We want a tracked dual-arm construction robot for fit-out contractors. Boarding walls and ceilings takes two people and ruins their shoulders. The robot should take a board from a stack, hold it by its edge with one hand while the other cuts it, and offer it up. The boards are 1,220 x 2,440 x 9 mm ply, about 12 kg. Each hand must carry 15 kg at its tool and reach at least 1.3 m from the shoulder, and the hands must get to ceilings at 4.5 m. Tools fit an ISO 9409-1-50-4-M6 flange.

It goes up in the goods hoist, so keep it under 1,000 kg, with a base no more than 1.0 m wide and 1.6 m long, and under 2.7 m high when packed down. Floors are often fresh screed: no more than 25 kPa on average under the tracks. It should drive at 0.7 m/s or better and take 10 degree ramps when packed down. It runs on 48 V, like our chargers, and must last 8 hours on a charge. Expect plaster dust, sawdust and splashed water. People work around it, so nothing may drop when the power goes or a drive part breaks.

We'll build about 20 a year. It's a premium machine: customers pay for what it can do, but we still have to earn back every tool we buy. We're a small special-machine builder, so no injection moulds or press tools, only cheap tooling. Two fitters with a workshop hoist put each one together.

**Design reasoning**

**What the brief asks of the structure**

The worst case is both arms stretched forward with 15 kg each. From J2 to the gripper's tool point is 1.67 m, so the payload asks 15 x 9.81 x 1.67 = 246 N m. With the arm's own links I estimate 560 N m at each shoulder. The second case is a whole board held by one edge. The third is a 10° ramp.

**1. Getting from a stack to a 4.5 m ceiling**

Longer arms alone would need nearly 3 m of reach from a 1.58 m shoulder, which nearly doubles the payload's torque before the arms' own weight grows. A lift of 2,000 mm keeps the arms short.

- A fixed mast loses: the carriage shelf goes from 1,192 to 3,192 mm, so the mast would always stand about 3.2 m high, against 2.7 m allowed.
- A telescope of three tubes loses: each moving stage would travel 1,000 mm, and the second tube's foot, at 1,072 mm, would leave the first, which ends at 2,006 mm.
- Four tubes, 180, 160, 140 and 120 mm square, travel 667 mm a stage and still overlap by 267 mm or more.

The tubes are extruded 6063 with screw ports in their corners. Acetal shoes 4 mm thick, on shims, fill the 5 mm gaps to 0.1 mm of play.

**2. A lift that holds without its belt**

A telescopic ball screw of 4 mm lead moves all three stages together, 12 mm a turn. The 3.2 N m servo through a 3:1 belt gives 3.2 x 3 x 2π / 0.012 x 0.8 = 4.0 kN. I estimate 250 kg hung, or 2.5 kN. That load turns the screw back with about 4.2 N m, so a 10 N m brake sits on the screw itself, below the belt. A broken belt then drops nothing. Limit switches slow the lift before both end stops.

**3. Turning the work, not the tracks**

Turning on the tracks would scuff fresh screed with every board, so the column stands on a turntable with ±170° of slew. The column is 271 mm behind the slew axis and the carriage hangs forward from its head, which puts the shoulders 6 mm ahead of that axis and 177 mm to each side. On a 10° slope the arms ask 2 x 560 x sin 10° = 194 N m. The drive gives 3.2 x 50 x 4.5 x 0.7 = 500 N m. The 750 mm disc passes the electrics tower by 23 mm, and the cable trough on the column by 7 mm. Either gap can crush a hand, and so can the shelf, which comes down to 8 mm above the lift's motor, so safety scanners must stop tracks, slew, lift, arms and router before anyone comes within reach. They are missed so far: their places, and fields that a wall, a stack or a held board doesn't trip, still have to be worked out.

**4. Carriage**

A 10 mm blade, two 8 mm webs and a 15 mm flange make a welded steel box. At its narrow neck, 1.4 kN m over I = 1.0 x 10⁶ mm⁴ at 27 mm gives 38 MPa, against 235 at yield; the welds' fatigue still has to be worked out. Stiffness is the limit, not yield: I estimate 7 mrad of tilt at the shelf, which takes about 5 of the 9 mm to the column.

**5. Arms**

Each joint is a cartridge built on the bench: hollow strain wave reducer, frameless motor and brake. The driver board, which reads two encoder rings, is fitted behind it in the housing.

| Joint | Needed, est. | Reducer rated / peak | Motor x ratio x 0.65 |
|---|---|---|---|
| J2 | 560 N m | 586 / 802 | 640 |
| J3 | 256 N m | 281 / 459 | 335 |
| J4 | 59 N m | 64 / 107 | 81 |

J1 shares J2's cartridge; J5 and J6 share J4's. The housings are A356 sand castings with 5 mm walls and 2° of draft. Seven patterns give the 16 castings of a robot, and one wrist pattern serves two joints. Die casting needs tools that 20 a year can't repay. The links are 6061 tubes, 112 and 85 mm across with 4 mm walls, bonded and pinned. At the upper tube's skimmed end 560 N m gives 17 MPa, and about 50 beside the pin's hole, against some 95 that 6061-T6 bears in fatigue.

**6. Base**

Two 200 mm belts with 1,020 mm between wheel centres spread 800 kg to 19 kPa. Turning on the spot at a friction of 0.7 asks 0.7 x 7,850 x 1.02 / (4 x 0.624) x 0.143 = 320 N m of each sprocket, against 400 rated. Two 5 kWh batteries lie low in the front box and pass through side hatches. The tower behind carries the electrics.

**7. Cables**

The turntable's cables lie in a slack loop on the batteries and rise through the slew ring. 170° over 1.8 m is 94° a metre. Three cables climb the column and hang in an energy chain of 100 mm radius. Inside the arms, three cores run from board to board through the joints' hollow centres, so no cable hangs outside between an arm's base and its tool flange.

**8. Stopping**

All the drives' brakes close without power; the gripper's screw and the camera's worm gears lock themselves. Two stop buttons go to a safety controller, which cuts drive torque, the arms' supply and both main contactors.

**Making, at 20 a year**

- Frames, chassis, carriage, cabinet: S235, laser-cut, bent or sawn, welded and coated.
- Deck, disc, floor, feet: aluminium plate, laser-cut, with bearing seats machined.
- Column: extruded profiles; their dies are cheap tools.
- Arm housings and bends: sand-cast, then machined.
- Flanges, shafts, motor housings: turned and milled.
- Caps, camera shells: PA12, powder-printed and painted, with no moulds.
- Bought: tracks and their drives, slewing ring, ball screw, reducers, motors, brakes, batteries, electrics, camera units, gripper actuator, router spindle.

**Assembly**

1. Weld and coat the frames. Fit idlers, rollers and drives, bolt the frames to the chassis, then lay on and tension the tracks.
2. Fit floor, batteries, cabinet and electrics.
3. Bolt on the deck with its slewing ring, then the disc, hoisted by its four M30 holes.
4. Build the column round its screw from the inside outward, bolt it down and hang the carriage.
5. Fit the camera head. Build the joints on the bench, bolt each arm's base to the shelf and plug it in, add the shoulder, then the rest of the arm in one piece.
6. Fit the tools, test the brakes, calibrate.

For service, a driver board from J2 outward comes out behind its cap while the joint's brake, on its own screws, still holds the arm. J1's board has no cap behind it, so the arm has to come off the shelf. The lift belt is changed from below, with the carriage on a prop, because the screw's brake comes off first.

**Check against the brief**

- 15 kg at the tool: to be tested at the gripper, where my estimates lie only 4 to 9% under the reducers' ratings. Missed for continuous work at the cutter with 15 kg on top of the router: J2 needs about 600 and J4 about 70 N m, over their ratings but under their peaks. To the buyer: must the cutting hand carry both? If so, J2 and the wrists need larger cartridges, and so does J3, which has to carry the heavier wrists.
- Board from a stack: missed if the boards lie flush, because the gripper's fork needs 13 mm under the board. Either the stack gets battens, which is for the buyer to say, or the gripper needs a device that lifts an edge first.
- Whole board in one hand: missed in the worst attitude. Held 0.35 m off its middle, as drawn, it asks 12 x 9.81 x 0.95 m = 112 N m at J5 before the hand's own weight, against 64 rated and 107 peak. At full stretch J3 needs about 310 N m too, against 281, and J2 is at its limit. The wrists' brakes hold 150. The controller has to keep to easier attitudes, as the second arm can't help while it cuts. Whether these suffice to take, cut and offer up a board is still to be worked out; if not, J3 and the wrists need larger cartridges, and so does J2, which has to carry their weight.
- Reach 1.3 m: met, 1.51 m to the last joint's axis.
- 4.5 m ceiling: met, 1.58 + 2.00 + 1.51 = 5.09 m.
- Tool flange: the ISO pattern is met, but a tool needs an open middle, because the flange's socket stands 4 mm out of its face. For closed tools an adapter plate lies in the robot's box: 20 mm of aluminium with the ISO pattern on both faces, open round the socket and held by longer screws. It covers the socket, so such a tool gets no power from the arm, and it puts 15 kg 20 mm further out, which asks 2.9 N m more of the wrists. 48 V: met.
- Under 1,000 kg: met at the 800 kg design mass. A first sum of parts is nearer 850; weigh the first machine.
- Base: met, 824 x 1,379 mm over switches.
- Packed height: met, 2.43 m at the camera's worst tilt, arms folded below it.
- 25 kPa: met on average, 21 kPa even at 850 kg with payload. On hard floors only the treads bear.
- 0.7 m/s: to be tested. The planned 0.80 m/s needs 2,670 rpm from motors that reach their 2 kW at about 2,000 rpm and full torque.
- 10° ramps: pull is met, 7,850 x sin 10° x 0.143 / 2 = 97 N m at each sprocket, against 400 rated. I estimate tipping at 26° with the lift down and 16° with it up; to be tested. Arms stretched sideways lower both, so a tilt sensor on the tower's backplate reports to the safety controller. Past a set slope this stops the slew, lets lift and arms do no more than pack down, and holds the tracks until they have. The slope itself is missed so far: it still has to be worked out for arms stretched sideways.
- 8 hours: 10 kWh allows a mean of 1.25 kW; to be tested.
- Dust and splashes: arms are gasketed and lip-sealed, to be tested. Missed for the cabinet, which has fans, louvres and open front windows, and needs regular cleaning. Its openings need filters and splash hoods, and its cooling has to be worked out anew. Missed for the column too, whose open gaps lead to greased shoes and the ball screw: each of the three outer tubes needs a wiper at its top.
- Nothing drops: brakes are sized for a power cut, to be tested. With a broken part it is covered only for the lift's belt and the motors of lift and arms. Missed for the lift's ball screw and nuts, for the gripper's screw and for the arms' reducers, which have no brake on their load side. The column needs fall catches between its tubes, the gripper's jaw a lock of its own and the arms load-side brakes. They are still to be sized, and as 2 kg more at the wrists already take J2 over its rating, the arms need larger cartridges with them.
- Tooling: met for moulds and press tools, as there are none. Whether seven patterns and four extrusion dies pay at 20 a year isn't shown; they have to be costed. Two fitters: to be tested on the first build.
- Cost: not costed.

The other weak spot is the carriage's tilt. At full reach 7 mrad moves a hand by about 10 mm, so the cameras have to correct placing. With the lift up, the tubes' bending and the shoes' play add to that, by an amount not yet worked out.

The model that follows doesn't have the safety scanners, the cabinet's filters, splash hoods and new cooling, the column's wipers and fall catches, a way into a flush stack, the jaw's lock, the arms' load-side brakes or the larger cartridges. All of these hold up its release, as does the tilt sensor's slope, and the cartridges can't be chosen before the buyer has answered for the cutting hand. The adapter plate is packed loose and isn't drawn either, but it doesn't hold up the release.

design.py (build123d, millimetres) builds the pieces and their assembly, and ends with product, the parts list, where each made piece names the folder of its shop programs. Its other words: bodies: what moves as one, the first standing still; joins: how the copies of a body hold; joints: a tree, each at 0 in the pose drawn; stops: copies that meet at the end of a range; couples: gears, screws, belts and cables; rolls: how it runs on the floor; cables: drawn only; order: each copy with the way it comes from, and how far; show: about six seconds of the product at work; along: threaded on before the wire is fixed; yearly: how many are made in a year; spec: the ratings, loads, sizes and flows of such a product; drives: what moves each axis; tools: tool points with their payload. Part 1 of 6:

FILE: design.py
"""Tracked dual-arm construction robot: undercarriage, cabinet, turntable, telescopic column, two six-axis arms, camera head."""

from collections import defaultdict
from functools import cache
from math import acos, atan2, cos, degrees, hypot, pi, radians, sin, sqrt, tan
from typing import NamedTuple

from build123d import *


# ---------------------------------------------------------------- standard sizes
PITCH = {3: 0.5, 4: 0.7, 5: 0.8, 6: 1, 8: 1.25, 10: 1.5, 12: 1.75, 16: 2}  # ISO 261 coarse
CLEAR = {3: 3.4, 4: 4.5, 5: 5.5, 6: 6.6, 8: 9, 10: 11, 12: 13.5, 16: 17.5, 30: 33}  # ISO 273 medium
HEAD = {3: 5.5, 4: 7, 5: 8.5, 6: 10, 8: 13, 10: 16, 12: 18, 30: 45}  # ISO 4762
COUNTERBORE = {3: 6.5, 4: 8, 5: 10, 6: 11, 8: 15, 10: 18, 12: 20}
NUT = {4: (7, 3.2), 8: (13, 6.8), 10: (16, 8.4), 12: (18, 10.8), 16: (24, 14.8), 30: (46, 25.6)}  # ISO 4032: across flats, height
SUNK_HEAD = 2.24  # ISO 10642 head, in diameters
SINK = 0.2  # countersunk heads lie this far under the face
DRILL_POINT = 0.18  # height of a 140 degree point, in diameters
LEAD_IN = 0.5
SLIP = 0.04  # clearance of a pilot, taken off the shaft
WIDE_SLIP = 0.1  # the same in the castings' large bores
PRESS = 0.02  # interference of a pressed seat
BOND = 0.1  # glue gap on the diameter
UP = (Align.CENTER, Align.CENTER, Align.MIN)
DOWN = (Align.CENTER, Align.CENTER, Align.MAX)
FLIP = Rot(180, 0, 0)
BOTH = (-1, 1)


# ---------------------------------------------------------------- places
def facing(at, z, x=None):
    """A place whose z axis points along z."""
    return Location(Plane(origin=at, z_dir=z, x_dir=x))


def circle_of(pcd, count, z=0, start=0, turn=Location()):
    return [Rot(0, 0, start + 360 * k / count) * Pos(pcd / 2, 0, z) * turn for k in range(count)]


def radial(diameter, angles, z):
    """Places round a cylinder, looking outward, at these angles on both sides of the x axis."""
    return [Rot(0, 0, s * a) * Pos(diameter / 2, 0, z) * Rot(0, 90, 0) for s in BOTH for a in angles]


def grid(xs, ys, z=0, turn=Location()):
    return [Pos(x, y, z) * turn for x in xs for y in ys]


def pair(half):
    return (-half, half)


def within(frame, places):
    return [frame * at for at in places]


# ---------------------------------------------------------------- features
def half_section(points):
    """The (radius, z) outline of a turned piece. A third number chamfers that corner."""
    corners = []
    for k, (r, z, *edge) in enumerate(points):
        if not edge:
            corners.append((r, z))
            continue
        for other in (points[k - 1], points[(k + 1) % len(points)]):
            step = edge[0] / hypot(other[0] - r, other[1] - z)
            corners.append((r + (other[0] - r) * step, z + (other[1] - z) * step))
    with BuildSketch(Plane.XZ) as section:
        with BuildLine():
            Polyline(*corners, close=True)
        make_face()
    return section.sketch


def turned(points):
    with BuildPart() as piece:
        revolve(half_section(points), Axis.Z)
    return piece.part


def sleeve(outer, bore, z0, z1, edge=0):
    cut = (edge,) if edge else ()
    return turned([(bore / 2, z0, *cut), (outer / 2, z0, *cut), (outer / 2, z1, *cut), (bore / 2, z1, *cut)])


def block(x0, x1, y0, y1, z0, z1, mode=Mode.ADD):
    with Locations(((x0 + x1) / 2, (y0 + y1) / 2, (z0 + z1) / 2)):
        Box(abs(x1 - x0), abs(y1 - y0), abs(z1 - z0), mode=mode)


def rod(diameter, z0, z1, mode=Mode.ADD):
    with Locations((0, 0, (z0 + z1) / 2)):
        Cylinder(diameter / 2, abs(z1 - z0), mode=mode)


def outline(points, plane=Plane.XY):
    """A closed outline. A third number rounds that corner."""
    with BuildSketch() as face:
        with BuildLine():
            Polyline(*[p[:2] for p in points], close=True)
        make_face()
        for radius in sorted({p[2] for p in points if len(p) > 2}):
            spots = [Vector(*p[:2]) for p in points if p[2:] == (radius,)]
            fillet([v for v in face.vertices() if any((Vector(v) - s).length < 1e-4 for s in spots)], radius)
    flat = face.sketch.face()
    return plane * (flat if flat.normal_at().Z > 0 else -flat)


def mirrored(points):
    """A whole outline from its half at +y."""
    return [*points, *[(x, -y, *r) for x, y, *r in reversed(points) if y]]


@cache
def plain_hole(diameter, depth):
    return turned([(0, 0), (0, -depth), (diameter / 2, -depth), (diameter / 2, 0)])


@cache
def tapped_hole(m, depth):
    """A blind thread, with its core drilled three pitches deeper."""
    core, floor = m - PITCH[m], -depth - 3 * PITCH[m]
    return turned([(0, 0), (0, floor - DRILL_POINT * core), (core / 2, floor), (core / 2, -depth), (m / 2, -depth), (m / 2, 0)])


@cache
def sunk_hole(m, depth, above=0, sink=SINK, diameter=0):
    """Clearance hole with a 90 degree countersink."""
    rim, bore = SUNK_HEAD * m / 2 + sink, (diameter or CLEAR[m]) / 2
    return turned([(0, above), (0, -depth), (bore, -depth), (bore, bore - rim), (rim + above, above)])


@cache
def counterbored_hole(m, sunk, depth):
    return turned([(0, 0), (0, -depth), (CLEAR[m] / 2, -depth), (CLEAR[m] / 2, -sunk), (COUNTERBORE[m] / 2, -sunk), (COUNTERBORE[m] / 2, 0)])


def drill(places, hole):
    with Locations(*places):
        add(hole, mode=Mode.SUBTRACT)


def involute_gear(module, teeth, backlash, root_radius=0):
    """Outline of a 20 degree spur gear, with a tooth on the x axis."""
    pitch = module * teeth / 2
    base, tip, root = pitch * cos(radians(20)), pitch + module, pitch - 1.25 * module

    def half_angle(r):
        pressure = acos(min(base / r, 1))
        return (pi * module / 2 - backlash) / (2 * pitch) + tan(radians(20)) - radians(20) - tan(pressure) + pressure

    def spot(r, k, side):
        angle = 2 * pi * k / teeth + side * half_angle(r)
        return (r * cos(angle), r * sin(angle))

    start = max(base, root)
    with BuildSketch() as wheel:
        with BuildLine():
            for k in range(teeth):
                for side in BOTH:
                    ThreePointArc(spot(start, k, side), spot((start + tip) / 2, k, side), spot(tip, k, side))
                    if start > root:
                        Line(spot(root, k, side), spot(start, k, side))
                Line(spot(tip, k, -1), spot(tip, k, 1))
                Line(spot(root, k, 1), spot(root, k + 1, -1))
        make_face()
        if root_radius:
            fillet([v for v in wheel.vertices() if hypot(v.X, v.Y) < root + 0.01], root_radius)
    return wheel.sketch


def box_tube(width, height, wall, length):
    """Cold-formed hollow section along z."""
    with BuildPart() as tube:
        with BuildSketch():
            RectangleRounded(width, height, 2 * wall)
            RectangleRounded(width - 2 * wall, height - 2 * wall, wall, mode=Mode.SUBTRACT)
        extrude(amount=length)
    return tube.part


# ---------------------------------------------------------------- bought fasteners and bearings
def hex_socket(across, top, depth):
    with BuildSketch(Plane.XY.offset(top)) as socket:
        RegularPolygon(across / 2, 6, major_radius=False)
    extrude(socket.sketch, -depth, mode=Mode.SUBTRACT)


def shank(m, length):
    return [(0, -length), (m / 2, -length, 0.1 * m)]


@cache
def make_cap_screw(m, length):
    with BuildPart() as screw:
        revolve(half_section([*shank(m, length), (m / 2, 0), (HEAD[m] / 2, 0), (HEAD[m] / 2, m, 0.08 * m), (0, m)]), Axis.Z)
        hex_socket(0.8 * m, m, 0.55 * m)
    return screw.part


@cache
def make_sunk_screw(m, length):
    rim = SUNK_HEAD * m / 2
    with BuildPart() as screw:
        revolve(half_section([*shank(m, length), (m / 2, m / 2 - rim), (rim, 0), (0, 0)]), Axis.Z)
        hex_socket(0.62 * m, 0, 0.4 * m)
    return screw.part


@cache
def make_button_screw(m, length):
    with BuildPart() as screw:
        revolve(half_section([*shank(m, length), (m / 2, 0), (0.95 * m, 0), (0.95 * m, 0.1 * m), (0.75 * m, 0.35 * m), (0.42 * m, 0.55 * m), (0, 0.55 * m)]), Axis.Z)
        hex_socket(0.62 * m, 0.55 * m, 0.33 * m)
    return screw.part


@cache
def make_set_screw(m, length):
    with BuildPart() as screw:
        revolve(half_section([*shank(m, length), (m / 2, 0), (0, 0)]), Axis.Z)
        hex_socket(0.5 * m, 0, 0.55 * m)
    return screw.part


@cache
def make_nut(m):
    across, height = NUT[m]
    with BuildPart() as nut:
        with BuildSketch():
            RegularPolygon(across / 2, 6, major_radius=False)
            Circle(m / 2, mode=Mode.SUBTRACT)
        extrude(amount=height)
        revolve(half_section([(0, 0), (0.58 * across, 0, 0.08 * across), (0.58 * across, height, 0.08 * across), (0, height)]), Axis.Z, mode=Mode.INTERSECT)
    return nut.part


WASHERS = {5: (10, 5.3, 1), 6: (12, 6.4, 1.6)}  # ISO 7089
WELD_NUT = (11, 5)  # DIN 929 M6


@cache
def make_washer(m):
    outside, bore, thickness = WASHERS[m]
    return sleeve(outside, bore, 0, thickness)


@cache
def make_weld_nut():
    with BuildPart() as nut:
        with BuildSketch():
            RegularPolygon(WELD_NUT[0] / 2, 6, major_radius=False)
            Circle(3, mode=Mode.SUBTRACT)
        extrude(amount=WELD_NUT[1])
    return nut.part


@cache
def make_grommet(bore, hole, wall):
    return turned([(bore / 2, -wall), (hole / 2, -wall, 1), (hole / 2, 0), (hole / 2 + 4, 0), (hole / 2 + 4, 3, 1), (bore / 2, 3)])


@cache
def make_tapping_screw(d, length):
    """ISO 7049 pan head."""
    head, height = {2.9: (5.5, 2.4), 4.2: (7.8, 3.1)}[d]
    with BuildPart() as screw:
        revolve(half_section([(0, -length), (d / 2, -length, d / 4), (d / 2, 0), (head / 2, 0), (head / 2, height, 0.4 * height), (0, height)]), Axis.Z)
        for turn in (0, 90):
            with Locations(Location((0, 0, height), (0, 0, turn))):
                Box(d, 0.2 * d, 0.6 * height, align=DOWN, mode=Mode.SUBTRACT)
    return screw.part


BEARINGS = {"6804": (20, 32, 7), "6807": (35, 47, 7), "6204": (20, 47, 14), "6205": (25, 52, 15), "3204": (20, 47, 20.6)}  # bore, outside, width


def raceway(number, play):
    """The parting between a bearing's rings; the balls run in its groove, and hold the rings to each other along the axis."""
    bore, outside, width = BEARINGS[number]
    land, deep = (bore + 0.32 * (outside - bore)) / 2 + play, 0.06 * (outside - bore)
    return [(land, 0.3), (land, width / 2 - deep), (land - deep, width / 2), (land, width / 2 + deep), (land, width - 0.3)]


@cache
def make_inner_ring(number):
    (bore, _, width), race = BEARINGS[number], raceway(number, 0)
    return turned([(bore / 2, 0), (race[0][0], 0), *race[1:-1], (race[0][0], width), (bore / 2, width)])


@cache
def make_outer_ring(number):
    """With its balls and seals."""
    bore, outside, width = BEARINGS[number]
    land = (outside - 0.32 * (outside - bore)) / 2
    return turned([(land, 0.3), (land, 0), (outside / 2, 0), (outside / 2, width), (land, width), (land, width - 0.3), *raceway(number, 0.05)[::-1]])


# ================================================================ arm joints
class Joint(NamedTuple):
    """One size of joint. z points to the output, z = 0 is the seat of the reducer's flange."""

    size: int
    ratio: int
    rated: int
    peak: int
    speed: int
    flange: float  # reducer: flange, its thickness, bolt circle and screws
    flange_t: float
    flange_pcd: float
    flange_m: int
    flange_screw: int
    body: float  # its body, below and above the seat
    depth: float
    out_z: float
    out_d: float  # its output
    out_pcd: float
    out_n: int
    out_m: int
    out_screw: int
    hollow: float  # its input shaft
    hollow_d: float
    in_z: float
    in_d: float
    in_pcd: float
    in_m: int
    in_screw: int
    stator: float  # frameless motor
    stack: float
    winding: float
    gap_d: float
    rotor_bore: float
    slots: int
    lead: float  # its three leads together
    can: float  # motor housing: diameter, flange, rear wall's front face
    can_t: float
    wall_z: float
    bearing: str
    wave: tuple  # its wave washer: thickness, waves
    brake: float
    brake_t: float
    brake_screw: int
    board: float
    board_pcd: float
    board_m: int
    board_screw: int
    tube: float  # cable tube, and the bush that it runs in: outside, length
    tube_bore: float
    bush: tuple
    pin: tuple  # diamond pin, from the flange into the reducer's output: diameter, depth of the reducer's hole
    lip: float  # foot of the collar, over its gasket
    neck: float  # collar and next link; output flange, its floor and rim, and the radial screws
    spigot: float
    spigot_h: float
    floor: float
    rim: float
    radial_at: tuple
    radial_m: int
    radial_screw: int

    @property
    def seam(self):
        return self.out_z + SEAM_GAP / 2

    @property
    def shaft(self):
        return BEARINGS[self.bearing][0]

    @property
    def flats(self):
        """Across the rotor shaft's."""
        return self.shaft - 2 * FLAT_DEEP - FLAT_PLAY

    @property
    def rotor_screw_z(self):
        return self.in_z - self.in_screw + ROTOR_THREAD

    @property
    def hub_z(self):
        return min(self.stack_z - MAGNET_OVER, self.rotor_screw_z)

    @property
    def stack_z(self):
        return self.in_z - MAGNET_OVER - self.stack

    @property
    def brake_z(self):
        return self.wall_z - REAR_WALL - self.brake_t

    @property
    def ring_z(self):
        return self.brake_z - BOARD_SPACER + SENSOR_GAP

    @property
    def motor_ring(self):
        """Its sensor lies under its outer edge."""
        return self.shaft + MOTOR_RING_OVER

    @property
    def output_ring(self):
        """Its sensor lies just inside its outer edge."""
        return self.shaft + 2 * SENSOR_INSET

    @property
    def radial_z(self):
        """Above the seam."""
        return self.spigot_h / 2 + 0.5

    @property
    def board_z(self):
        """The face that looks at the cap."""
        return self.brake_z - BOARD_SPACER - BOARD_T

    @property
    def hub(self):
        """The output flange's, round the cable tube."""
        return self.tube + 2 * HUB_WALL


SEAM_GAP, ROTOR_THREAD, MAGNET_OVER, AIR_GAP, STATOR_RIM = 1, 4, 2, 0.6, 2
REAR_WALL, BOARD_SPACER, SENSOR_GAP, BOARD_T, RING_T = 10, 16, 2, 1.6, 4
MOTOR_RING_OVER, MOTOR_RING_RIM, MOTOR_RING_L, SENSOR_INSET = 21, 4, BOARD_SPACER - SENSOR_GAP - 2, 0.5
FLANGE_SCREWS, ROTOR_SCREWS, BRAKE_SCREWS, BOARD_SCREWS = 12, 6, 3, 3
SEAL_W, SEAL_H, SEAL_SQUEEZE, GASKET_T, GASKET_GAP = 2, 4, 0.6, 1, 0.85
BUS_AT, CORE_GAP = 0.31, 0.3
FLAT_DEEP, FLAT_PLAY = 0.8, 0.25  # the flats in the brake's hub, and the clearance across them, taken off the shaft
PIN_SLIP, PIN_END_GAP = 0.02, 1  # the diamond pin's head in the reducer
HUB_WALL, HUB_LIP, SET_SCREW_L = 6.5, 2, 6
FLOAT, WAVE_W, WAVE_SQUEEZE = 1.5, 2.5, 0.5  # room behind the rotor's bearing, and the wave washer in it
O_RING, O_RING_CORNER, INSERT_L, INSERT_SQUEEZE = 1.5, 2.1, 6, 0.6
EIGHTHS = (22.5, 67.5, 112.5, 157.5)
LARGE = dict(stator=115, winding=6.5, gap_d=87, rotor_bore=72, slots=24, lead=7, bearing="6807", wave=(0.5, 5), brake=96, board=104, board_pcd=84, board_m=4, tube=25, tube_bore=22, bush=(30, 12), pin=(6, 10))
# Motor x ratio x 0.65 gives 640, 335 and 81 N m. The ratings are what the reducers bear on average, and at start and stop.
# The output screws grip with 1440, 740 and 130 N m, and a diamond pin backs them; the brakes hold 1200, 600 and 150 N m.
J40 = Joint(size=40, ratio=120, rated=586, peak=802, speed=120, flange=175, flange_t=14, flange_pcd=158, flange_m=6, flange_screw=40,
            body=140, depth=40, out_z=30, out_d=118, out_pcd=100, out_n=12, out_m=8, out_screw=20,
            hollow=46, hollow_d=55, in_z=-48, in_d=64, in_pcd=55, in_m=4, in_screw=40,
            stack=50, can=146, can_t=5, wall_z=-110, brake_t=28, brake_screw=35, board_screw=55,
            lip=184, neck=178, spigot=156, spigot_h=24, floor=9, rim=12, radial_at=EIGHTHS, radial_m=8, radial_screw=20, **LARGE)
J32 = Joint(size=32, ratio=120, rated=281, peak=459, speed=150, flange=147, flange_t=11, flange_pcd=132, flange_m=5, flange_screw=35,
            body=115, depth=32.5, out_z=25, out_d=97, out_pcd=82, out_n=12, out_m=6, out_screw=16,
            hollow=36, hollow_d=44, in_z=-39.5, in_d=54, in_pcd=45, in_m=4, in_screw=30,
            stack=25, can=121, can_t=5, wall_z=-76, brake_t=18, brake_screw=25, board_screw=45,
            lip=156, neck=148, spigot=128, spigot_h=20, floor=9, rim=10, radial_at=EIGHTHS, radial_m=6, radial_screw=20, **LARGE)
J20 = Joint(size=20, ratio=100, rated=64, peak=107, speed=180, flange=95, flange_t=8, flange_pcd=84, flange_m=3, flange_screw=25,
            body=74, depth=25.5, out_z=19, out_d=62, out_pcd=52, out_n=8, out_m=4, out_screw=10,
            hollow=21, hollow_d=26, in_z=-31.5, in_d=34, in_pcd=27.5, in_m=3, in_screw=30,
            stator=70, stack=18, winding=5, gap_d=51, rotor_bore=40, slots=18, lead=4, can=78, can_t=4, wall_z=-62,
            bearing="6804", wave=(0.4, 4), brake=68, brake_t=16, brake_screw=25, board=76, board_pcd=60, board_m=3, board_screw=40, tube=12, tube_bore=10, bush=(15, 8), pin=(4, 5),
            lip=106, neck=106, spigot=90, spigot_h=16, floor=5, rim=8, radial_at=(50, 90, 130), radial_m=5, radial_screw=16)


def flange_places(j, z):
    return circle_of(j.flange_pcd, FLANGE_SCREWS, z, 15)


def output_places(j, z):
    return circle_of(j.out_pcd, j.out_n, z, 180 / j.out_n)


def pin_place(j, z):
    return Pos(0, j.out_pcd / 2, z)


def rotor_places(j, z):
    return circle_of(j.in_pcd, ROTOR_SCREWS, z, 0, FLIP)


def brake_places(j, z):
    """The brake has screws of its own, so that it holds the arm while a board is changed."""
    return circle_of(j.board_pcd, BRAKE_SCREWS, z, 30, FLIP)


def board_places(j, z):
    return circle_of(j.board_pcd, BOARD_SCREWS, z, 60, FLIP)


def bus_pins(j, way):
    """Plus, minus and data on the driver board, in the joint's coordinates: way is 1 for the lead that comes, -1 for the one that goes on."""
    radius, z, half = BUS_AT * j.board, j.board_z, 2.5 if j is J20 else 3.6  # XT30, XT60
    return [Rot(0, 0, way * angle) * Pos(radius, way * aside, z) for angle, aside in ((140, half), (140, -half), (100, 0))]


def motor_pins(j):
    """The board's phase tails and the brake's plug, on its inner face."""
    return [Rot(0, 0, angle) * Pos(j.board / 2 - 7.5, 0, j.brake_z - BOARD_SPACER) for angle in (0, 90)]


def lead_place(j, z):
    """Where the stator's leads pass the rear wall."""
    return Pos((j.stator + j.gap_d) / 4, 0, z)


@cache
def make_reducer_housing(j):
    with BuildPart() as case:
        revolve(half_section([(j.hollow_d / 2 + 0.45, -j.depth), (j.body / 2, -j.depth, 0.8), (j.body / 2, 0), (j.flange / 2, 0), (j.flange / 2, j.flange_t), (j.body / 2, j.flange_t),
                              (j.body / 2, j.out_z - 1, 0.8), (j.out_d / 2 + 0.05, j.out_z - 1), (j.out_d / 2 + 0.05, 2), (j.hollow_d / 2 + 0.45, 2)]), Axis.Z)
        drill(flange_places(j, j.flange_t), plain_hole(CLEAR[j.flange_m], j.flange_t))
    return case.part


@cache
def make_reducer_output(j):
    bore, seat = j.hollow_d / 2 + 0.45, j.hollow_d / 2 + 2.5
    with BuildPart() as disc:
        revolve(half_section([(bore, 2.1), (j.out_d / 2, 2.1), (j.out_d / 2, j.out_z, LEAD_IN), (seat, j.out_z), (seat, j.out_z - 2), (bore, j.out_z - 2)]), Axis.Z)
        drill(output_places(j, j.out_z), plain_hole(j.out_m, 1.5 * j.out_m))
        drill([pin_place(j, j.out_z)], plain_hole(*j.pin))
    return disc.part


@cache
def make_reducer_input(j):
    with BuildPart() as shaft:
        revolve(half_section([(j.hollow / 2, j.in_z), (j.in_d / 2, j.in_z), (j.in_d / 2, -j.depth - 0.4), (j.hollow_d / 2, -j.depth - 0.4),
                              (j.hollow_d / 2, j.out_z + 1), (j.hollow / 2, j.out_z + 1)]), Axis.Z)
        drill(rotor_places(j, j.in_z), plain_hole(j.in_m, ROTOR_THREAD + 0.8))
    return shaft.part


def stator_slots(j, mode):
    depth = (j.stator - j.gap_d) / 2 - STATOR_RIM - 4
    with Locations(*circle_of(j.gap_d + depth + 4.5, j.slots, j.stack_z)):
        Box(depth, 0.55 * pi * j.gap_d / j.slots, j.stack, align=UP, mode=mode)


@cache
def make_stator(j):
    with BuildPart() as stack:
        add(sleeve(j.stator, j.gap_d, j.stack_z, j.stack_z + j.stack))
        stator_slots(j, Mode.SUBTRACT)
    return stack.part


@cache
def make_windings(j):
    with BuildPart() as coils:
        stator_slots(j, Mode.ADD)
        for z in (j.stack_z - j.winding, j.stack_z + j.stack):
            add(sleeve(j.stator - 2 * STATOR_RIM - 2, j.gap_d + 2.6, z, z + j.winding, 1))
    return coils.part


@cache
def make_magnet_rotor(j):
    return sleeve(j.gap_d - 2 * AIR_GAP, j.rotor_bore, j.stack_z - MAGNET_OVER, j.in_z)


@cache
def make_motor_housing(j):
    """Holds reducer, stator and rear bearing in one line. The reducer locates the rotor, so the bearing slides in its seat, against a wave washer."""
    _, outer, width = BEARINGS[j.bearing]
    rear, step, room, waist = j.wall_z - REAR_WALL, -j.depth - 1, j.stator / 2 - STATOR_RIM, min(j.stator + 8, j.can) / 2
    pilot, seat, lip = (j.can - WIDE_SLIP) / 2, (outer + SLIP / 2) / 2, j.wall_z - width - FLOAT
    skin = [(waist, rear, 1), (waist, step - 4), (pilot, step - 4, 1)] if 2 * waist < j.can else [(pilot, rear, 1)]
    centring, bonded = (j.body + SLIP) / 2, (j.stator + BOND / 2) / 2
    mouth = [(centring, 0, LEAD_IN), (centring, step), (bonded, step, LEAD_IN)] if j.stator < j.body else [(bonded, 0, LEAD_IN)]
    with BuildPart() as can:
        revolve(half_section([(outer / 2 - 2, rear), *skin, (pilot, -j.can_t), (j.flange / 2, -j.can_t), (j.flange / 2, 0), *mouth, (bonded, j.stack_z),
                              (room, j.stack_z), (room, j.wall_z), (seat, j.wall_z, LEAD_IN), (seat, lip), (outer / 2 - 2, lip)]), Axis.Z)
        drill(flange_places(j, 0), plain_hole(CLEAR[j.flange_m], j.can_t))
        drill(board_places(j, rear) + brake_places(j, rear), plain_hole(j.board_m, REAR_WALL))
        drill([lead_place(j, j.wall_z)], plain_hole(j.lead + 1, REAR_WALL))
        if j is not J20:
            drill(heat_places(rear), tapped_hole(4, 6.5))
    return can.part


@cache
def make_wave_washer(j):
    """At its free height."""
    outer, (thickness, waves) = BEARINGS[j.bearing][1] - 0.4, j.wave
    rise = FLOAT + WAVE_SQUEEZE - thickness
    with BuildPart() as washer:
        with BuildLine(mode=Mode.PRIVATE):
            rims = [Spline(*[at.position + Vector(0, 0, rise * sin(k * pi / 8) ** 2) for k, at in enumerate(circle_of(d, 8 * waves))], periodic=True) for d in (outer, outer - 2 * WAVE_W)]
        extrude(Face.make_surface_from_curves(*rims), thickness, dir=(0, 0, 1))
    return washer.part


def flats_end(j):
    return j.brake_z + j.brake_t - 2


def shaft_end(j):
    return j.ring_z + RING_T + 1


@cache
def make_rotor_shaft(j):
    """Its tail is relieved, so that the bearing is pressed over its own width only, and the brake's disc slides."""
    bore, seat, end, bush = j.tube / 2 + (1 if j is J20 else 1.5), (j.rotor_bore - SLIP) / 2, shaft_end(j), j.bush[0] / 2
    journal, tail, step = (j.shaft + PRESS / 2) / 2, (j.shaft - SLIP) / 2, j.wall_z - BEARINGS[j.bearing][2] - 1
    with BuildPart() as shaft:
        revolve(half_section([(bore, end + j.bush[1]), (bush, end + j.bush[1]), (bush, end, 0.3), (tail, end, LEAD_IN), (tail, step), (journal, step + LEAD_IN),
                              (journal, j.wall_z), (j.shaft / 2 + 0.9, j.wall_z), (j.shaft / 2 + 0.9, j.hub_z),
                              (seat, j.hub_z, LEAD_IN), (seat, j.in_z), (seat + 2, j.in_z), (seat + 2, j.in_z + 4),
                              (j.in_d / 2 + SLIP / 2, j.in_z + 4, LEAD_IN), (j.in_d / 2 + SLIP / 2, j.in_z), (bore, j.in_z)]), Axis.Z)
        sunk, depth = j.rotor_screw_z - j.hub_z, j.in_z - j.hub_z
        drill(rotor_places(j, j.hub_z), counterbored_hole(j.in_m, sunk, depth) if sunk else plain_hole(CLEAR[j.in_m], depth))
        for s in BOTH:  # flats for the brake's hub
            block(s * j.flats / 2, s * j.shaft, -j.shaft, j.shaft, end, flats_end(j), Mode.SUBTRACT)
    return shaft.part


@cache
def make_tube_bush(j):
    """Pressed into the rotor shaft; it carries the cable tube's end, next to the output encoder's ring."""
    return sleeve(j.bush[0] + PRESS, j.tube, 0, j.bush[1], 0.3)


@cache
def make_brake(j):
    """Coil, springs and armature round the disc. z = 0 is its rear face."""
    bore, room = j.shaft / 2 + 4, j.board_pcd / 2 - j.board_m - 2
    with BuildPart() as brake:
        revolve(half_section([(bore, 0), (j.brake / 2, 0, LEAD_IN), (j.brake / 2, j.brake_t), (bore, j.brake_t), (bore, j.brake_t - 2), (room, j.brake_t - 2),
                              (room, j.brake_t - 6.2), (bore, j.brake_t - 6.2)]), Axis.Z)
        drill(board_places(j, 0) + brake_places(j, 0), plain_hole(CLEAR[j.board_m], j.brake_t))
        block(room + 2, j.brake, -4, 4, 0, j.brake_t, Mode.SUBTRACT)  # way for the leads
    return brake.part


@cache
def make_brake_disc(j):
    """It slides on the shaft's flats, so that the armature clamps both its faces."""
    hub, rim = j.shaft / 2 + 3, j.board_pcd / 2 - j.board_m - 3
    with BuildPart() as disc:
        revolve(half_section([(0, 4), (hub, 4), (hub, j.brake_t - 6.1), (rim, j.brake_t - 6.1), (rim, j.brake_t - 2.1), (0, j.brake_t - 2.1)]), Axis.Z)
        with BuildSketch():
            Circle(j.shaft / 2)
            Rectangle(j.shaft - 2 * FLAT_DEEP, 2 * j.shaft, mode=Mode.INTERSECT)
        extrude(amount=j.brake_t, mode=Mode.SUBTRACT)
    return disc.part


def ring_screw(j):
    """Holds the motor's encoder ring on a flat of the shaft. The wall is thin there, so it is only nipped up, with thread locker."""
    return facing((j.flats / 2 + SET_SCREW_L, 0, (RING_T + 1 + MOTOR_RING_L) / 2), (1, 0, 0))


def ring_mouth(j):
    """Where that screw enters the ring."""
    return ring_screw(j) * Pos(0, 0, (j.motor_ring - j.flats) / 2 - SET_SCREW_L)


@cache
def make_motor_encoder_ring(j):
    """An aluminium cup. Its rim carries the pole track on a steel backing, away from the output's ring, so that each sensor sees its own field."""
    with BuildPart() as ring:
        add(sleeve(j.motor_ring, j.shaft, 0, MOTOR_RING_L))
        rod(j.motor_ring - 2 * MOTOR_RING_RIM, 0, RING_T + 1, Mode.SUBTRACT)
        drill([ring_mouth(j)], plain_hole(4, (j.motor_ring - j.flats) / 2))
    return ring.part


@cache
def make_output_encoder_ring(j):
    return sleeve(j.output_ring, j.tube, 0, RING_T)


@cache
def make_board_spacer(j):
    return sleeve(2 * j.board_m, j.board_m + 0.2, 0, BOARD_SPACER)


def board_holes(j):
    """In the board's own coordinates; its parts face the cap."""
    return within(FLIP, board_places(j, 0))


def phase_leads(j):
    """Pitch and size of the three holes for the stator's leads."""
    return (9, 1.6) if j is J20 else (13, 3)


@cache
def make_driver_board(j):
    with BuildPart() as board:
        with BuildSketch():
            Circle(j.board / 2)
            Circle(j.tube_bore / 2, mode=Mode.SUBTRACT)
            with Locations(*[(at.position.X, at.position.Y) for at in board_holes(j)]):
                Circle(j.board_m / 2 + 0.15, mode=Mode.SUBTRACT)
            with Locations((motor_pins(j)[0].position.X, 0)):
                with GridLocations(0, phase_leads(j)[0], 1, 3):
                    Circle(phase_leads(j)[1] / 2, mode=Mode.SUBTRACT)
        extrude(amount=BOARD_T)
    return board.part


HEAT_X, HEAT_W, HEAT_T, HEAT_GAP, HEAT_SCREWS = (27, 68), 56, 7, 1, (52.5, 21)
GAP_PAD, GAP_PAD_X, GAP_PAD_SQUEEZE = (14, 48, 3), 35, 0.6
FUSE, FUSE_X = (24, 20, 12), 48


def heat_places(z):
    return grid(HEAT_SCREWS[:1], pair(HEAT_SCREWS[1]), z, FLIP)


def heat_z(j):
    return j.board_z - GAP_PAD[2] + GAP_PAD_SQUEEZE - HEAT_T


@cache
def make_heat_bridge(j):
    """Leads the heat of the large boards' power stage round board and brake into the motor housing, at about 1 K/W."""
    low, top = heat_z(j), j.wall_z - REAR_WALL
    with BuildPart() as bridge:
        block(*HEAT_X, *pair(HEAT_W / 2), low, top)
        rod(j.board + 2 * HEAT_GAP, low + HEAT_T, top, Mode.SUBTRACT)
        drill([lead_place(j, top)], plain_hole(j.lead + 3, top - low - HEAT_T))
        drill(heat_places(low), plain_hole(CLEAR[4], top - low))
        if j is J32:
            drill([Pos(FUSE_X, 0, low) * FLIP], plain_hole(4, HEAT_T))
    return bridge.part


@cache
def make_gap_pad():
    return flat_plate(*GAP_PAD)


@cache
def make_wrist_fuse():
    return flat_plate(*FUSE, [Location()], CLEAR[4], 2)


def tube_end(j):
    """Where the cable tube butts against the lip in its flange. In size 20 that lies under the tool's socket."""
    return TOOL_FACE - TOOL_PILOT_H - TOOL_SOCKET[1] - 1 if j is J20 else j.seam + j.spigot_h - HUB_LIP


def tube_screw(j, tool):
    """The set screw that holds the tube; a key reaches it from outside, once the next link is off."""
    return Rot(0, 0, -90 * tool) * facing(((j.tube - SLIP) / 2 + SET_SCREW_L, 0, j.out_z + j.floor + (0.5 if j is J20 else 5)), (1, 0, 0))


@cache
def make_cable_tube(j):
    """It goes in from behind, with its encoder ring on."""
    return sleeve(j.tube - SLIP, j.tube_bore, j.ring_z, tube_end(j))


def collar_seat(j):
    """Where the heads of the flange screws bear."""
    return j.seam - SEAM_GAP - j.flange_m - 1


@cache
def make_collar(j):
    top = j.seam - SEAM_GAP
    lip = [(j.lip / 2, j.flange_t + LIP_H, LEAD_IN), (j.neck / 2, j.flange_t + LIP_H)] if j.lip > j.neck else []
    with BuildPart() as collar:
        revolve(half_section([(j.body / 2 + 0.1, j.flange_t, LEAD_IN), (j.lip / 2, j.flange_t), *lip, (j.neck / 2, j.seam - SEAL_H), (j.neck / 2 - SEAL_W, j.seam - SEAL_H),
                              (j.neck / 2 - SEAL_W, top), (j.body / 2 + 0.1, top)]), Axis.Z)
        drill(flange_places(j, top), counterbored_hole(j.flange_m, top - collar_seat(j), top - j.flange_t))
    return collar.part


@cache
def make_collar_gasket(j):
    return sleeve(j.lip - 0.5, j.flange + 0.5, 0, GASKET_T)


@cache
def make_wiper_seal(j):
    """Its lip stands at its free height, and the next link presses it back. It is stretched 2 % onto the collar, and has its fitted bore"""
    inner, low, lip = j.neck / 2 - SEAL_W, j.seam - SEAL_H, j.seam + SEAL_SQUEEZE
    return turned([(inner, low), (j.neck / 2 - 0.3, low), (j.neck / 2 - 0.3, lip), (j.neck / 2 - 0.9, lip), (inner, j.seam - SEAM_GAP - 0.5)])


@cache
def make_o_ring(bore):
    with BuildPart() as ring:
        Torus((bore + O_RING) / 2, O_RING / 2)
    return ring.part


@cache
def make_sealing_insert(bore, core):
    """A rubber plug for three cores."""
    with BuildPart() as insert:
        add(turned([(0, 0), (bore / 2 + INSERT_SQUEEZE, 0), (bore / 2 + INSERT_SQUEEZE, -INSERT_L, 1), (0, -INSERT_L)]))
        drill(grid([0], [k * (core + CORE_GAP) for k in (-1, 0, 1)]), plain_hole(core, INSERT_L))
    return insert.part


def flange_pilot(j):
    """The side of an output flange that takes the cable tube and centres in the reducer, from the lip outward."""
    inside, outside, lip = j.hollow_d / 2 + 0.6, j.hollow_d / 2 + 2.5 - SLIP / 2, tube_end(j)
    return [(j.tube_bore / 2, lip), (j.tube / 2, lip), (j.tube / 2, j.out_z + 2, LEAD_IN), (inside, j.out_z + 2), (inside, j.out_z - 1.5), (outside, j.out_z - 1.5, 0.3), (outside, j.out_z)]


def flange_room(j):
    """Between hub and rim, for the heads of the output screws."""
    return sleeve(j.spigot - 2 * j.rim, j.hub, j.out_z + j.floor, j.seam + j.spigot_h)


def tube_screw_holes(j, tool):
    at = tube_screw(j, tool)
    drill([at * Pos(0, 0, j.neck / 2)], plain_hole(CLEAR[4], j.neck / 2 - 1))
    drill([at * Pos(0, 0, 1)], plain_hole(4, SET_SCREW_L + 2))


@cache
def make_output_flange(j):
    outer, top = (j.spigot - WIDE_SLIP) / 2, j.seam + j.spigot_h
    funnel = top - tube_end(j) - HUB_LIP + LEAD_IN  # the cores bend away over it
    with BuildPart() as flange:
        revolve(half_section([*flange_pilot(j), (outer, j.out_z), (outer, top, 1), (j.tube_bore / 2, top, funnel)]), Axis.Z)
        add(flange_room(j), mode=Mode.SUBTRACT)
        drill(output_places(j, j.out_z + j.floor), plain_hole(CLEAR[j.out_m], j.floor))
        drill([pin_place(j, j.out_z + j.floor)], plain_hole(j.pin[0], j.floor))
        drill(radial(j.spigot, j.radial_at, j.seam + j.radial_z), plain_hole(j.radial_m, j.rim + 1))
        tube_screw_holes(j, False)
    return flange.part


@cache
def make_diamond_pin(j):
    """Its shank is pressed into the flange. Its head bears along the pitch circle only, so that the pilot alone centres the flange"""
    d, head = j.pin[0], j.pin[1] - PIN_END_GAP
    with BuildPart() as pin:
        revolve(half_section([(0, -head), ((d - PIN_SLIP) / 2, -head, d / 10), ((d - PIN_SLIP) / 2, 0), (d / 2, 0), (d / 2, j.floor, d / 10), (0, j.floor)]), Axis.Z)
        with BuildSketch():
            Rectangle(3 * d, 3 * d)
            Polygon((-d, 0), (0, -d / 3), (d, 0), (0, d / 3), align=None, mode=Mode.SUBTRACT)
        extrude(amount=-head, mode=Mode.SUBTRACT)
    return pin.part


# ISO 9409-1-50-4-M6
TOOL_PCD, TOOL_PILOT, TOOL_PILOT_H, TOOL_M, TOOL_DOWEL, TOOL_FLANGE_T = 50, 31.5, 6, 6, 6, 18
TOOL_FACE = J20.seam + TOOL_FLANGE_T
TOOL_SOCKET, TOOL_SOCKET_M, TOOL_SOCKET_OUT = (16, 3), 12, 4  # its seat under the pilot; IEC 61076-2 circular connector M12 x 1


def tool_places(z, turn=Location()):
    return circle_of(TOOL_PCD, 4, z, 45, turn)


@cache
def make_tool_socket():
    """z = 0 is the tool flange's face."""
    seat, low = (TOOL_SOCKET[0] + 2 * PRESS) / 2, -TOOL_PILOT_H - TOOL_SOCKET[1]
    return turned([(0, low), (seat, low, 0.3), (seat, -TOOL_PILOT_H), (10, -TOOL_PILOT_H), (10, -4.5), (TOOL_SOCKET_M / 2, -4.5), (TOOL_SOCKET_M / 2, TOOL_SOCKET_OUT), (0, TOOL_SOCKET_OUT)])


def angled_plug(diameter, thread, mouth, socket_end, outlet_z):
    """With its coupling nut; its lead leaves along x."""
    with BuildPart() as plug:
        add(turned([(0, socket_end), (thread / 2, socket_end), (thread / 2, mouth), (diameter / 2, mouth, 1), (diameter / 2, outlet_z + diameter / 2, 3), (0, outlet_z + diameter / 2)]))
        with Locations(facing((0, 0, outlet_z), (1, 0, 0))):
            Cylinder(diameter / 3, PLUG_OUTLET, align=UP)
    return plug.part


PLUG_OUTLET, TOOL_LEAD_Z, ARM_LEAD_Z = 24, 32, 41


@cache
def make_tool_plug():
    return angled_plug(16, TOOL_SOCKET_M, -3, TOOL_SOCKET_OUT, TOOL_LEAD_Z)


@cache
def make_tool_flange():
    j, floor, seat = J20, TOOL_FACE - TOOL_PILOT_H, TOOL_SOCKET[0] / 2
    with BuildPart() as flange:
        revolve(half_section([*flange_pilot(j), (j.out_d / 2, j.out_z), (j.out_d / 2, j.seam), (j.neck / 2, j.seam), (j.neck / 2, TOOL_FACE, 8), (TOOL_PILOT / 2, TOOL_FACE, LEAD_IN),
                              (TOOL_PILOT / 2, floor), (seat, floor, 0.3), (seat, floor - TOOL_SOCKET[1]), (j.tube_bore / 2, floor - TOOL_SOCKET[1])]), Axis.Z)
        tube_screw_holes(j, True)
        drill([pin_place(j, TOOL_FACE)], plain_hole(j.pin[0], TOOL_FACE - j.out_z))
        drill(output_places(j, TOOL_FACE), counterbored_hole(j.out_m, TOOL_FACE - j.out_z - j.floor, TOOL_FACE - j.out_z))
        drill(tool_places(TOOL_FACE), tapped_hole(TOOL_M, 12.5))
        drill([Pos(-TOOL_PCD / 2, 0, TOOL_FACE)], plain_hole(TOOL_DOWEL, TOOL_FACE - j.out_z))
    return flange.part


# ================================================================ arm castings
class Housing(NamedTuple):
    """A barrel round a joint, in the joint's coordinates, with a bulge toward +x and a neck toward -x."""

    joint: Joint
    radius: float
    bulge: float  # how far the bulge reaches; 0 for a plain barrel
    flat: float  # half the distance between the centres of its corners
    corner: float
    step: float  # the bulge ends this far behind the face
    nose: float  # diameter of the round part in front of it
    edge: float
    axis: float  # from the seam back to the neck's axis
    back: float  # from there to the cap
    cap: float
    cap_edge: float
    cap_m: int
    neck: float = 0
    neck_l: float = 0
    takes: Joint = None  # the joint whose output flange the neck sits on

    @property
    def face(self):
        return self.joint.flange_t - GASKET_GAP

    @property
    def neck_z(self):
        return self.joint.seam - self.axis

    @property
    def rear(self):
        return self.neck_z - self.back


BASE = Housing(J40, radius=96, bulge=138, flat=22, corner=40, step=14, nose=184, edge=10, axis=135, back=100, cap=0, cap_edge=0, cap_m=8)
SHOULDER = Housing(J40, radius=99, bulge=124, flat=14, corner=56, step=10, nose=184, edge=16, axis=134, back=94, cap=32, cap_edge=28, cap_m=4, neck=178, neck_l=139, takes=J40)
ELBOW = Housing(J32, radius=84, bulge=102, flat=22, corner=36, step=22, nose=156, edge=8, axis=118, back=80, cap=20, cap_edge=8, cap_m=4, neck=150, neck_l=106)
WRIST = Housing(J20, radius=57, bulge=82, flat=21, corner=18, step=14, nose=110, edge=5, axis=83, back=74, cap=25, cap_edge=12, cap_m=3, neck=106, neck_l=76, takes=J20)
HAND = Housing(J20, radius=56, bulge=0, flat=0, corner=0, step=0, nose=0, edge=2, axis=105, back=58, cap=16, cap_edge=8, cap_m=3, neck=106, neck_l=62, takes=J20)
CAST_WALL, CAST_DRAFT, REAR_RIM, RIM_L, CAP_INSET, CAP_WALL = 5, 2, 13, 12, 7, 3
BLEND, LIP_H = 2.5, 2
BASE_RIM, BASE_INSET, BASE_LEAD, BASE_LEAD_Z = 18, 9, 18, -165
LINK_SCREWS, LINK_FLANGE_T = 12, 12
UPPER_ARM, FOREARM = 695, 670
UPPER_TUBE, FORE_TUBE, TUBE_WALL = 112, 85, 4
ELBOW_PCD, ELBOW_PILOT = 136, 116


def barrel(h, inset=0, z=0):
    """The outline of a housing, or one that lies inset inside it. The bulge's end is crowned for draft."""
    with BuildSketch(Plane.XY.offset(z)) as shape:
        big, small, centre = h.radius - inset, h.corner - inset, Vector(h.bulge - h.corner, h.flat)
        if not h.bulge:
            Circle(big)
        else:
            slant = degrees(atan2(centre.Y, centre.X) + acos((h.radius - h.corner) / centre.length))
            ray = lambda angle: Vector(cos(radians(angle)), sin(radians(angle)))
            crown = centre + ray(CAST_DRAFT) * small
            with BuildLine():
                ThreePointArc(ray(180) * big, ray(135) * big, ray(slant) * big)
                Line(ray(slant) * big, centre + ray(slant) * small)
                ThreePointArc(centre + ray(slant) * small, centre + ray(slant / 2) * small, crown)
                Line(crown, (crown.X + crown.Y * tan(radians(CAST_DRAFT)), 0))
                mirror(about=Plane.XZ)
            make_face()
    flat = shape.sketch.face()
    return flat if flat.normal_at().Z > 0 else -flat


def rear_places(h, z):
    """The screws of the cap, or of the foot."""
    inset = CAP_INSET if h.cap else BASE_INSET
    if not h.bulge:
        return circle_of(2 * (h.radius - inset), 4, z, 45, FLIP)
    round_side = [Rot(0, 0, a) * Pos(h.radius - inset, 0, z) * FLIP for a in ((120, 240) if h.cap else (90, 150, 210, 270))]
    return round_side + [Pos(h.bulge - h.corner, s * h.flat, z) * Rot(0, 0, s * 30) * Pos(h.corner - inset, 0, 0) * FLIP for s in BOTH]


def neck_frame(h):
    """The face of the neck: z points into the housing, x along the joint's output."""
    return facing((-h.neck_l, 0, h.neck_z), (1, 0, 0), (0, 0, 1))


def bulkhead_z(h):
    j = h.joint
    return collar_seat(j) - j.flange_screw - 5 * PITCH[j.flange_m] - 4


def neck_seat(h):
    """Bore and depth of the seat in the neck."""
    return (h.takes.spigot, h.takes.spigot_h) if h.takes else (ELBOW_PILOT, 6)


def rounded_barrel(h, side):
    """With its shoulder falling toward one side of the parting, for draft."""
    with BuildPart() as body:
        extrude(barrel(h, 0, h.rear), h.face - h.rear)
        if side:
            split(bisect_by=Plane(Pos(0, 0, h.face - h.step + 1) * Rot(-side * CAST_DRAFT, 0, 0)), keep=Keep.BOTTOM)
        fillet(body.faces().sort_by(Axis.Z)[-1].edges(), h.edge)
        if side:
            split(bisect_by=Plane.XZ, keep=Keep.BOTTOM if side > 0 else Keep.TOP)
    return body.part


@cache
def housing_skin(h):
    with BuildPart() as skin:
        for side in BOTH if h.step else [0]:
            add(rounded_barrel(h, side))
        if h.step:
            rod(h.nose, h.face - h.step - h.edge - 4, h.face)
            fillet(skin.edges(Select.NEW), BLEND)
        if h.neck:
            with Locations(neck_frame(h) * Rot(0, 0, 20)):
                Cylinder(h.neck / 2, h.neck_l, align=UP)
            fillet(skin.edges(Select.NEW), BLEND)
    return skin.part


def bulge_pocket(h, z):
    """Cores the bulge out beside the ring that carries the joint."""
    with BuildPart() as pocket:
        extrude(barrel(h, CAST_WALL + 1, z), h.face - h.step - 9 - z)
        split(bisect_by=Plane.YZ.offset(h.radius - 2 * CAST_WALL), keep=Keep.TOP)
        fillet(pocket.faces().sort_by(Axis.X)[0].edges().filter_by(Axis.Z), 5)
        fillet(pocket.faces().sort_by(Axis.Z)[-1].edges(), 3)
    return pocket.part


@cache
def housing_room(h):
    """What the core leaves free, without the machined seats."""
    with BuildPart() as room:
        top, low = min(bulkhead_z(h), h.face - h.step - CAST_WALL), h.rear + (RIM_L if h.cap else 2 * RIM_L)
        extrude(barrel(h, CAST_WALL, low), top - low)
        fillet(room.faces().sort_by(Axis.Z)[-1].edges() + room.faces().sort_by(Axis.Z)[0].edges(), 3)
        extrude(barrel(h, REAR_RIM if h.cap else BASE_RIM, h.rear), low - h.rear + 1)
        if h.joint is J40:
            add(bulge_pocket(h, top - 4))
        if h.neck:
            bore, depth = neck_seat(h)
            ring, wide = depth + 3 if h.takes else 2 * RIM_L, h.neck / 2 - CAST_WALL - 1
            wide = min(wide, top - 4 - h.neck_z, h.neck_z - low - 4)
            with Locations(neck_frame(h) * Rot(0, 0, 20)):
                add(turned([(0, 0), (bore / 2 - 3, 0), (bore / 2 - 3, ring), (wide, ring + 8), (wide, h.neck_l), (0, h.neck_l)]))
    return room.part


def seat_bore(bore, depth):
    """Its chamfer is the groove for an O-ring, where no lip seal runs outside it."""
    return turned([(0, 0), (bore / 2 + O_RING_CORNER, 0), (bore / 2, O_RING_CORNER), (bore / 2, depth), (0, depth)])


def radial_screw_places(j, sunk=0):
    """In the next link, from the seam."""
    return radial(j.neck - 2 * sunk, j.radial_at, j.radial_z)


def radial_holes(j, frame):
    drill(within(frame, radial_screw_places(j)), sunk_hole(j.radial_m, (j.neck - j.spigot) / 2 + 1, 0.5))


@cache
def make_housing(h):
    j = h.joint
    with BuildPart() as housing:
        add(housing_skin(h))
        add(housing_room(h), mode=Mode.SUBTRACT)
        low = min(bulkhead_z(h), h.face - h.step - CAST_WALL) - 1
        add(turned([(0, low), (j.can / 2, low), (j.can / 2, -j.can_t, LEAD_IN), (j.flange / 2 + 0.25, -j.can_t), (j.flange / 2 + 0.25, h.face), (0, h.face)]), mode=Mode.SUBTRACT)
        drill(flange_places(j, -j.can_t), tapped_hole(j.flange_m, j.flange_screw - collar_seat(j) - j.can_t + 2 * PITCH[j.flange_m]))
        drill(rear_places(h, h.rear), tapped_hole(h.cap_m, 6.5 if h.cap else 17))
        if h.neck:
            drill([neck_frame(h)], seat_bore(*neck_seat(h)))
        if h.takes:
            radial_holes(h.takes, neck_frame(h))
        elif h.neck:
            drill(within(neck_frame(h), circle_of(ELBOW_PCD, LINK_SCREWS, 0, 15, FLIP)), tapped_hole(6, 15))
        else:
            drill([facing((-h.radius, 0, BASE_LEAD_Z), (-1, 0, 0))], plain_hole(BASE_LEAD, CAST_WALL + 2))
            drill(socket_box_places(h.radius), plain_hole(5, CAST_WALL + 1))
    return housing.part


CAP_SEAT, CAP_SCREW = 4, 10


@cache
def make_cap(h):
    top = h.rear - GASKET_GAP
    with BuildPart() as cap:
        extrude(barrel(h, 0, top), GASKET_GAP - h.cap)
        fillet(cap.faces().sort_by(Axis.Z)[0].edges(), h.cap_edge)
        extrude(barrel(h, REAR_RIM, top), GASKET_GAP + CAP_WALL + h.cap_edge / 8 - h.cap, mode=Mode.SUBTRACT)
        drill(rear_places(h, top - h.cap), counterbored_hole(h.cap_m, h.cap - CAP_SEAT, h.cap))
    return cap.part


@cache
def make_gasket(h):
    with BuildPart() as gasket:
        extrude(barrel(h, 0.5), GASKET_T)
        extrude(barrel(h, REAR_RIM - 0.5), GASKET_T, mode=Mode.SUBTRACT)
        drill(rear_places(h, 0), plain_hole(CLEAR[h.cap_m], GASKET_T))
    return gasket.part


class Bend(NamedTuple):
    """A quarter bend on an output flange: z from the seam, then toward +x."""

    joint: Joint
    rise: float
    reach: float
    radius: float
    diameter: float  # at the far face
    heel: float  # how far the outside swells beyond a plain bend
    pcd: float
    m: int
    pilot: float
    cover: bool


UPPER_BEND = Bend(J40, rise=121, reach=119, radius=97, diameter=164, heel=42, pcd=148, m=6, pilot=124, cover=True)
FORE_BEND = Bend(J32, rise=102, reach=120, radius=82, diameter=136, heel=20, pcd=120, m=5, pilot=100, cover=False)
COVER_AT, COVER_SCREW_AT, COVER_BOSS = 6, (-103, 94), 18  # the cover parts off COVER_AT outside the corner of the two axes
BEND_WALL, BEND_STEPS = 6, 9

def bend_body(b, wall=0):
    """Lofted through sections that fan round the inside corner."""
    first, last, low = b.joint.neck / 2 - wall, b.diameter / 2 - wall, b.rise - b.radius
    with BuildPart() as body:
        for k in range(BEND_STEPS + 1):
            a = pi / 2 * k / BEND_STEPS
            radius, swell = first + (last - first) * sin(a) ** 2, b.heel * (sin(2 * a) ** 2 + sin(2 * a) ** 4) / 2
            out = b.radius + swell / 2
            with BuildSketch(Plane((b.radius - out * cos(a), 0, low + out * sin(a)), (cos(a), 0, -sin(a)), (sin(a), 0, cos(a)))):
                Ellipse(radius + swell / 2, radius, rotation=180)
        loft()
    return body.part


def tube_frame(b):
    """The far face of a bend: z along the tube, x back along the joint's axis."""
    return facing((b.reach, 0, b.rise), (1, 0, 0), (0, 0, -1))


def cover_frame(b):
    """The cover's parting face: z outward, x along its long axis."""
    return facing((-COVER_AT / sqrt(2), 0, b.rise + COVER_AT / sqrt(2)), (-1, 0, 1), (1, 0, 1))


def cover_places(z=0):
    return within(cover_frame(UPPER_BEND), [Pos(x, 0, z) for x in COVER_SCREW_AT])


def cover_lugs(top, depth):
    """Keeps metal round the cover's screws, out to the wall."""
    with BuildSketch(Plane(cover_frame(UPPER_BEND)).offset(top)) as lugs:
        with Locations(*[(x + 20 * x / abs(x), 0) for x in COVER_SCREW_AT]):
            SlotCenterToCenter(40, COVER_BOSS)
    return extrude(lugs.sketch, -depth, mode=Mode.PRIVATE)


@cache
def bend_skin(b):
    with BuildPart() as skin:
        add(bend_body(b))
        for end, length in zip(skin.faces().filter_by(GeomType.PLANE).sort_by(Axis.Z), (b.rise - b.radius, b.reach - b.radius)):
            extrude(end, length)
    return skin.part


@cache
def bend_room(b):
    with BuildPart() as room:
        add(bend_body(b, BEND_WALL))
        block(-b.reach, b.reach, -b.reach, b.reach, 0, b.joint.spigot_h + 4, Mode.SUBTRACT)
        block(b.reach - 2 * RIM_L, b.reach, -b.reach, b.reach, 0, 2 * b.rise, Mode.SUBTRACT)
        fillet([edge for face in room.faces().filter_by(GeomType.PLANE) for edge in face.edges()], BLEND)
        rod(b.joint.spigot - 6, 0, b.joint.spigot_h + 8)
        with Locations(tube_frame(b)):
            Cylinder(b.pilot / 2 - 3, b.reach - b.radius + 6, align=DOWN)
        if b.cover:
            add(cover_lugs(4, 20), mode=Mode.SUBTRACT)
    return room.part


@cache
def make_bend(b):
    with BuildPart() as bend:
        add(bend_skin(b))
        add(bend_room(b), mode=Mode.SUBTRACT)
        if b.cover:
            split(bisect_by=Plane(cover_frame(b)), keep=Keep.BOTTOM)
            drill(cover_places(), tapped_hole(5, 10))
        drill([Location()], seat_bore(b.joint.spigot, b.joint.spigot_h))
        drill([tube_frame(b) * FLIP], seat_bore(b.pilot, 6))
        radial_holes(b.joint, Location())
        drill(within(tube_frame(b), circle_of(b.pcd, LINK_SCREWS, 0, 15)), tapped_hole(b.m, 15))
    return bend.part


@cache
def make_bend_cover():
    b = UPPER_BEND
    with BuildPart() as inside:
        add(bend_body(b, CAP_WALL + 1))
        add(cover_lugs(40, 45), mode=Mode.SUBTRACT)
    with BuildPart() as cover:
        add(bend_skin(b))
        split(bisect_by=Plane(cover_frame(b)).offset(GASKET_GAP), keep=Keep.TOP)
        add(inside.part, mode=Mode.SUBTRACT)
        drill(cover_places(40), counterbored_hole(5, 40 - CAP_SEAT, 41))
    return cover.part


@cache
def make_bend_gasket():
    parting = Plane(cover_frame(UPPER_BEND))
    rim = parting.to_local_coords(make_bend(UPPER_BEND).faces().filter_by(parting).sort_by(SortBy.AREA)[-1])
    with BuildPart() as gasket:
        extrude(rim, GASKET_T)
        drill(grid(COVER_SCREW_AT, [0], GASKET_T), plain_hole(CLEAR[5], GASKET_T))
    return gasket.part


class LinkEnd(NamedTuple):
    """The flange and collar in which a tube is bonded and pinned. z = 0 is its face."""

    tube: float
    flange: float
    collar: float
    length: float
    pcd: float
    m: int
    pilot: float


UPPER_ROOT = LinkEnd(UPPER_TUBE, UPPER_BEND.diameter, 130, 58, UPPER_BEND.pcd, UPPER_BEND.m, UPPER_BEND.pilot)
UPPER_TIP = LinkEnd(UPPER_TUBE, ELBOW.neck + 2, 122, 46, ELBOW_PCD, 6, ELBOW_PILOT)
FORE_ROOT = LinkEnd(FORE_TUBE, FORE_BEND.diameter, 104, 44, FORE_BEND.pcd, FORE_BEND.m, FORE_BEND.pilot)
TUBE_STOP, LINK_SCREW, SLEEVE_D, SLEEVE_L = 4, 20, 100, 22
TUBE_SKIM, LINK_BOND, SLEEVE_SPIGOT, SLEEVE_WALL = 0.6, 0.2, 45, 4  # the tubes' ends are turned true, for a bond line of 0.1
LINK_PIN_Z, LINK_PIN = 20, (4, 10)  # a cross pin at each end sets the joints' axes to each other


def link_pin(tube, z, turn=0):
    """From the tube's bore outward, on the inside of the bend."""
    return Rot(0, 0, turn) * facing((tube / 2 - TUBE_WALL - 1, 0, z), (1, 0, 0))


def pin_hole(at):
    drill([at * Pos(0, 0, -2 * SLEEVE_WALL) * FLIP], plain_hole(LINK_PIN[0], 3 * LINK_PIN[1]))


@cache
def make_link_end(e):
    bore, pilot = (e.tube - TUBE_SKIM + LINK_BOND) / 2, (e.pilot - WIDE_SLIP) / 2
    inside = min(e.tube / 2 - TUBE_WALL, pilot - 4)
    with BuildPart() as end:
        revolve(half_section([(inside, -5), (pilot, -5, LEAD_IN), (pilot, 0), (e.flange / 2, 0), (e.flange / 2, LINK_FLANGE_T, 1.5), (e.collar / 2, LINK_FLANGE_T),
                              (e.collar / 2, e.length - (e is not FORE_ROOT) * 20), *([(bore + 1.5, e.length)] if e is not FORE_ROOT else []), (bore, e.length, LEAD_IN),
                              (bore, TUBE_STOP), (inside, TUBE_STOP)]), Axis.Z)
        drill(circle_of(e.pcd, LINK_SCREWS, LINK_FLANGE_T, 15), counterbored_hole(e.m, e.m - 1, LINK_FLANGE_T))
        pin_hole(link_pin(e.tube, LINK_PIN_Z))
    return end.part


UPPER_TUBE_L = UPPER_ARM - UPPER_BEND.reach - ELBOW.neck_l - 2 * TUBE_STOP
FORE_TUBE_L = FOREARM - FORE_BEND.reach - WRIST.neck_l - TUBE_STOP


def turned_end(e):
    """The outside of a tube's end, from its face."""
    seat, length = (e.tube - TUBE_SKIM) / 2, e.length - TUBE_STOP + 1
    return [(seat, 0, LEAD_IN), (seat, length), (e.tube / 2, length + 1)]


@cache
def make_upper_arm_tube():
    bore = UPPER_TUBE / 2 - TUBE_WALL
    with BuildPart() as tube:
        revolve(half_section([(bore, 0), *turned_end(UPPER_ROOT), *[(r, UPPER_TUBE_L - z, *edge) for r, z, *edge in turned_end(UPPER_TIP)[::-1]], (bore, UPPER_TUBE_L)]), Axis.Z)
        for z in (LINK_PIN_Z - TUBE_STOP, UPPER_TUBE_L + TUBE_STOP - LINK_PIN_Z):
            pin_hole(link_pin(UPPER_TUBE, z))
    return tube.part


FORE_SEAT = FORE_TUBE - 2 * TUBE_WALL + TUBE_SKIM
SLEEVE_PIN_Z = -SLEEVE_L - LINK_PIN_Z


def sleeve_pin(z, turn=0):
    return link_pin(FORE_TUBE, z, turn) * Pos(0, 0, TUBE_WALL + 1 - LINK_PIN[1])


@cache
def make_forearm_tube():
    bore, end = FORE_TUBE / 2 - TUBE_WALL, FORE_TUBE_L - SLEEVE_L
    with BuildPart() as tube:
        revolve(half_section([(bore, 0), *turned_end(FORE_ROOT), (FORE_TUBE / 2, end), (FORE_SEAT / 2, end, LEAD_IN), (FORE_SEAT / 2, end - SLEEVE_SPIGOT - 1), (bore, end - SLEEVE_SPIGOT - 2)]), Axis.Z)
        for z in (LINK_PIN_Z - TUBE_STOP, FORE_TUBE_L + SLEEVE_PIN_Z):
            pin_hole(link_pin(FORE_TUBE, z))
    return tube.part
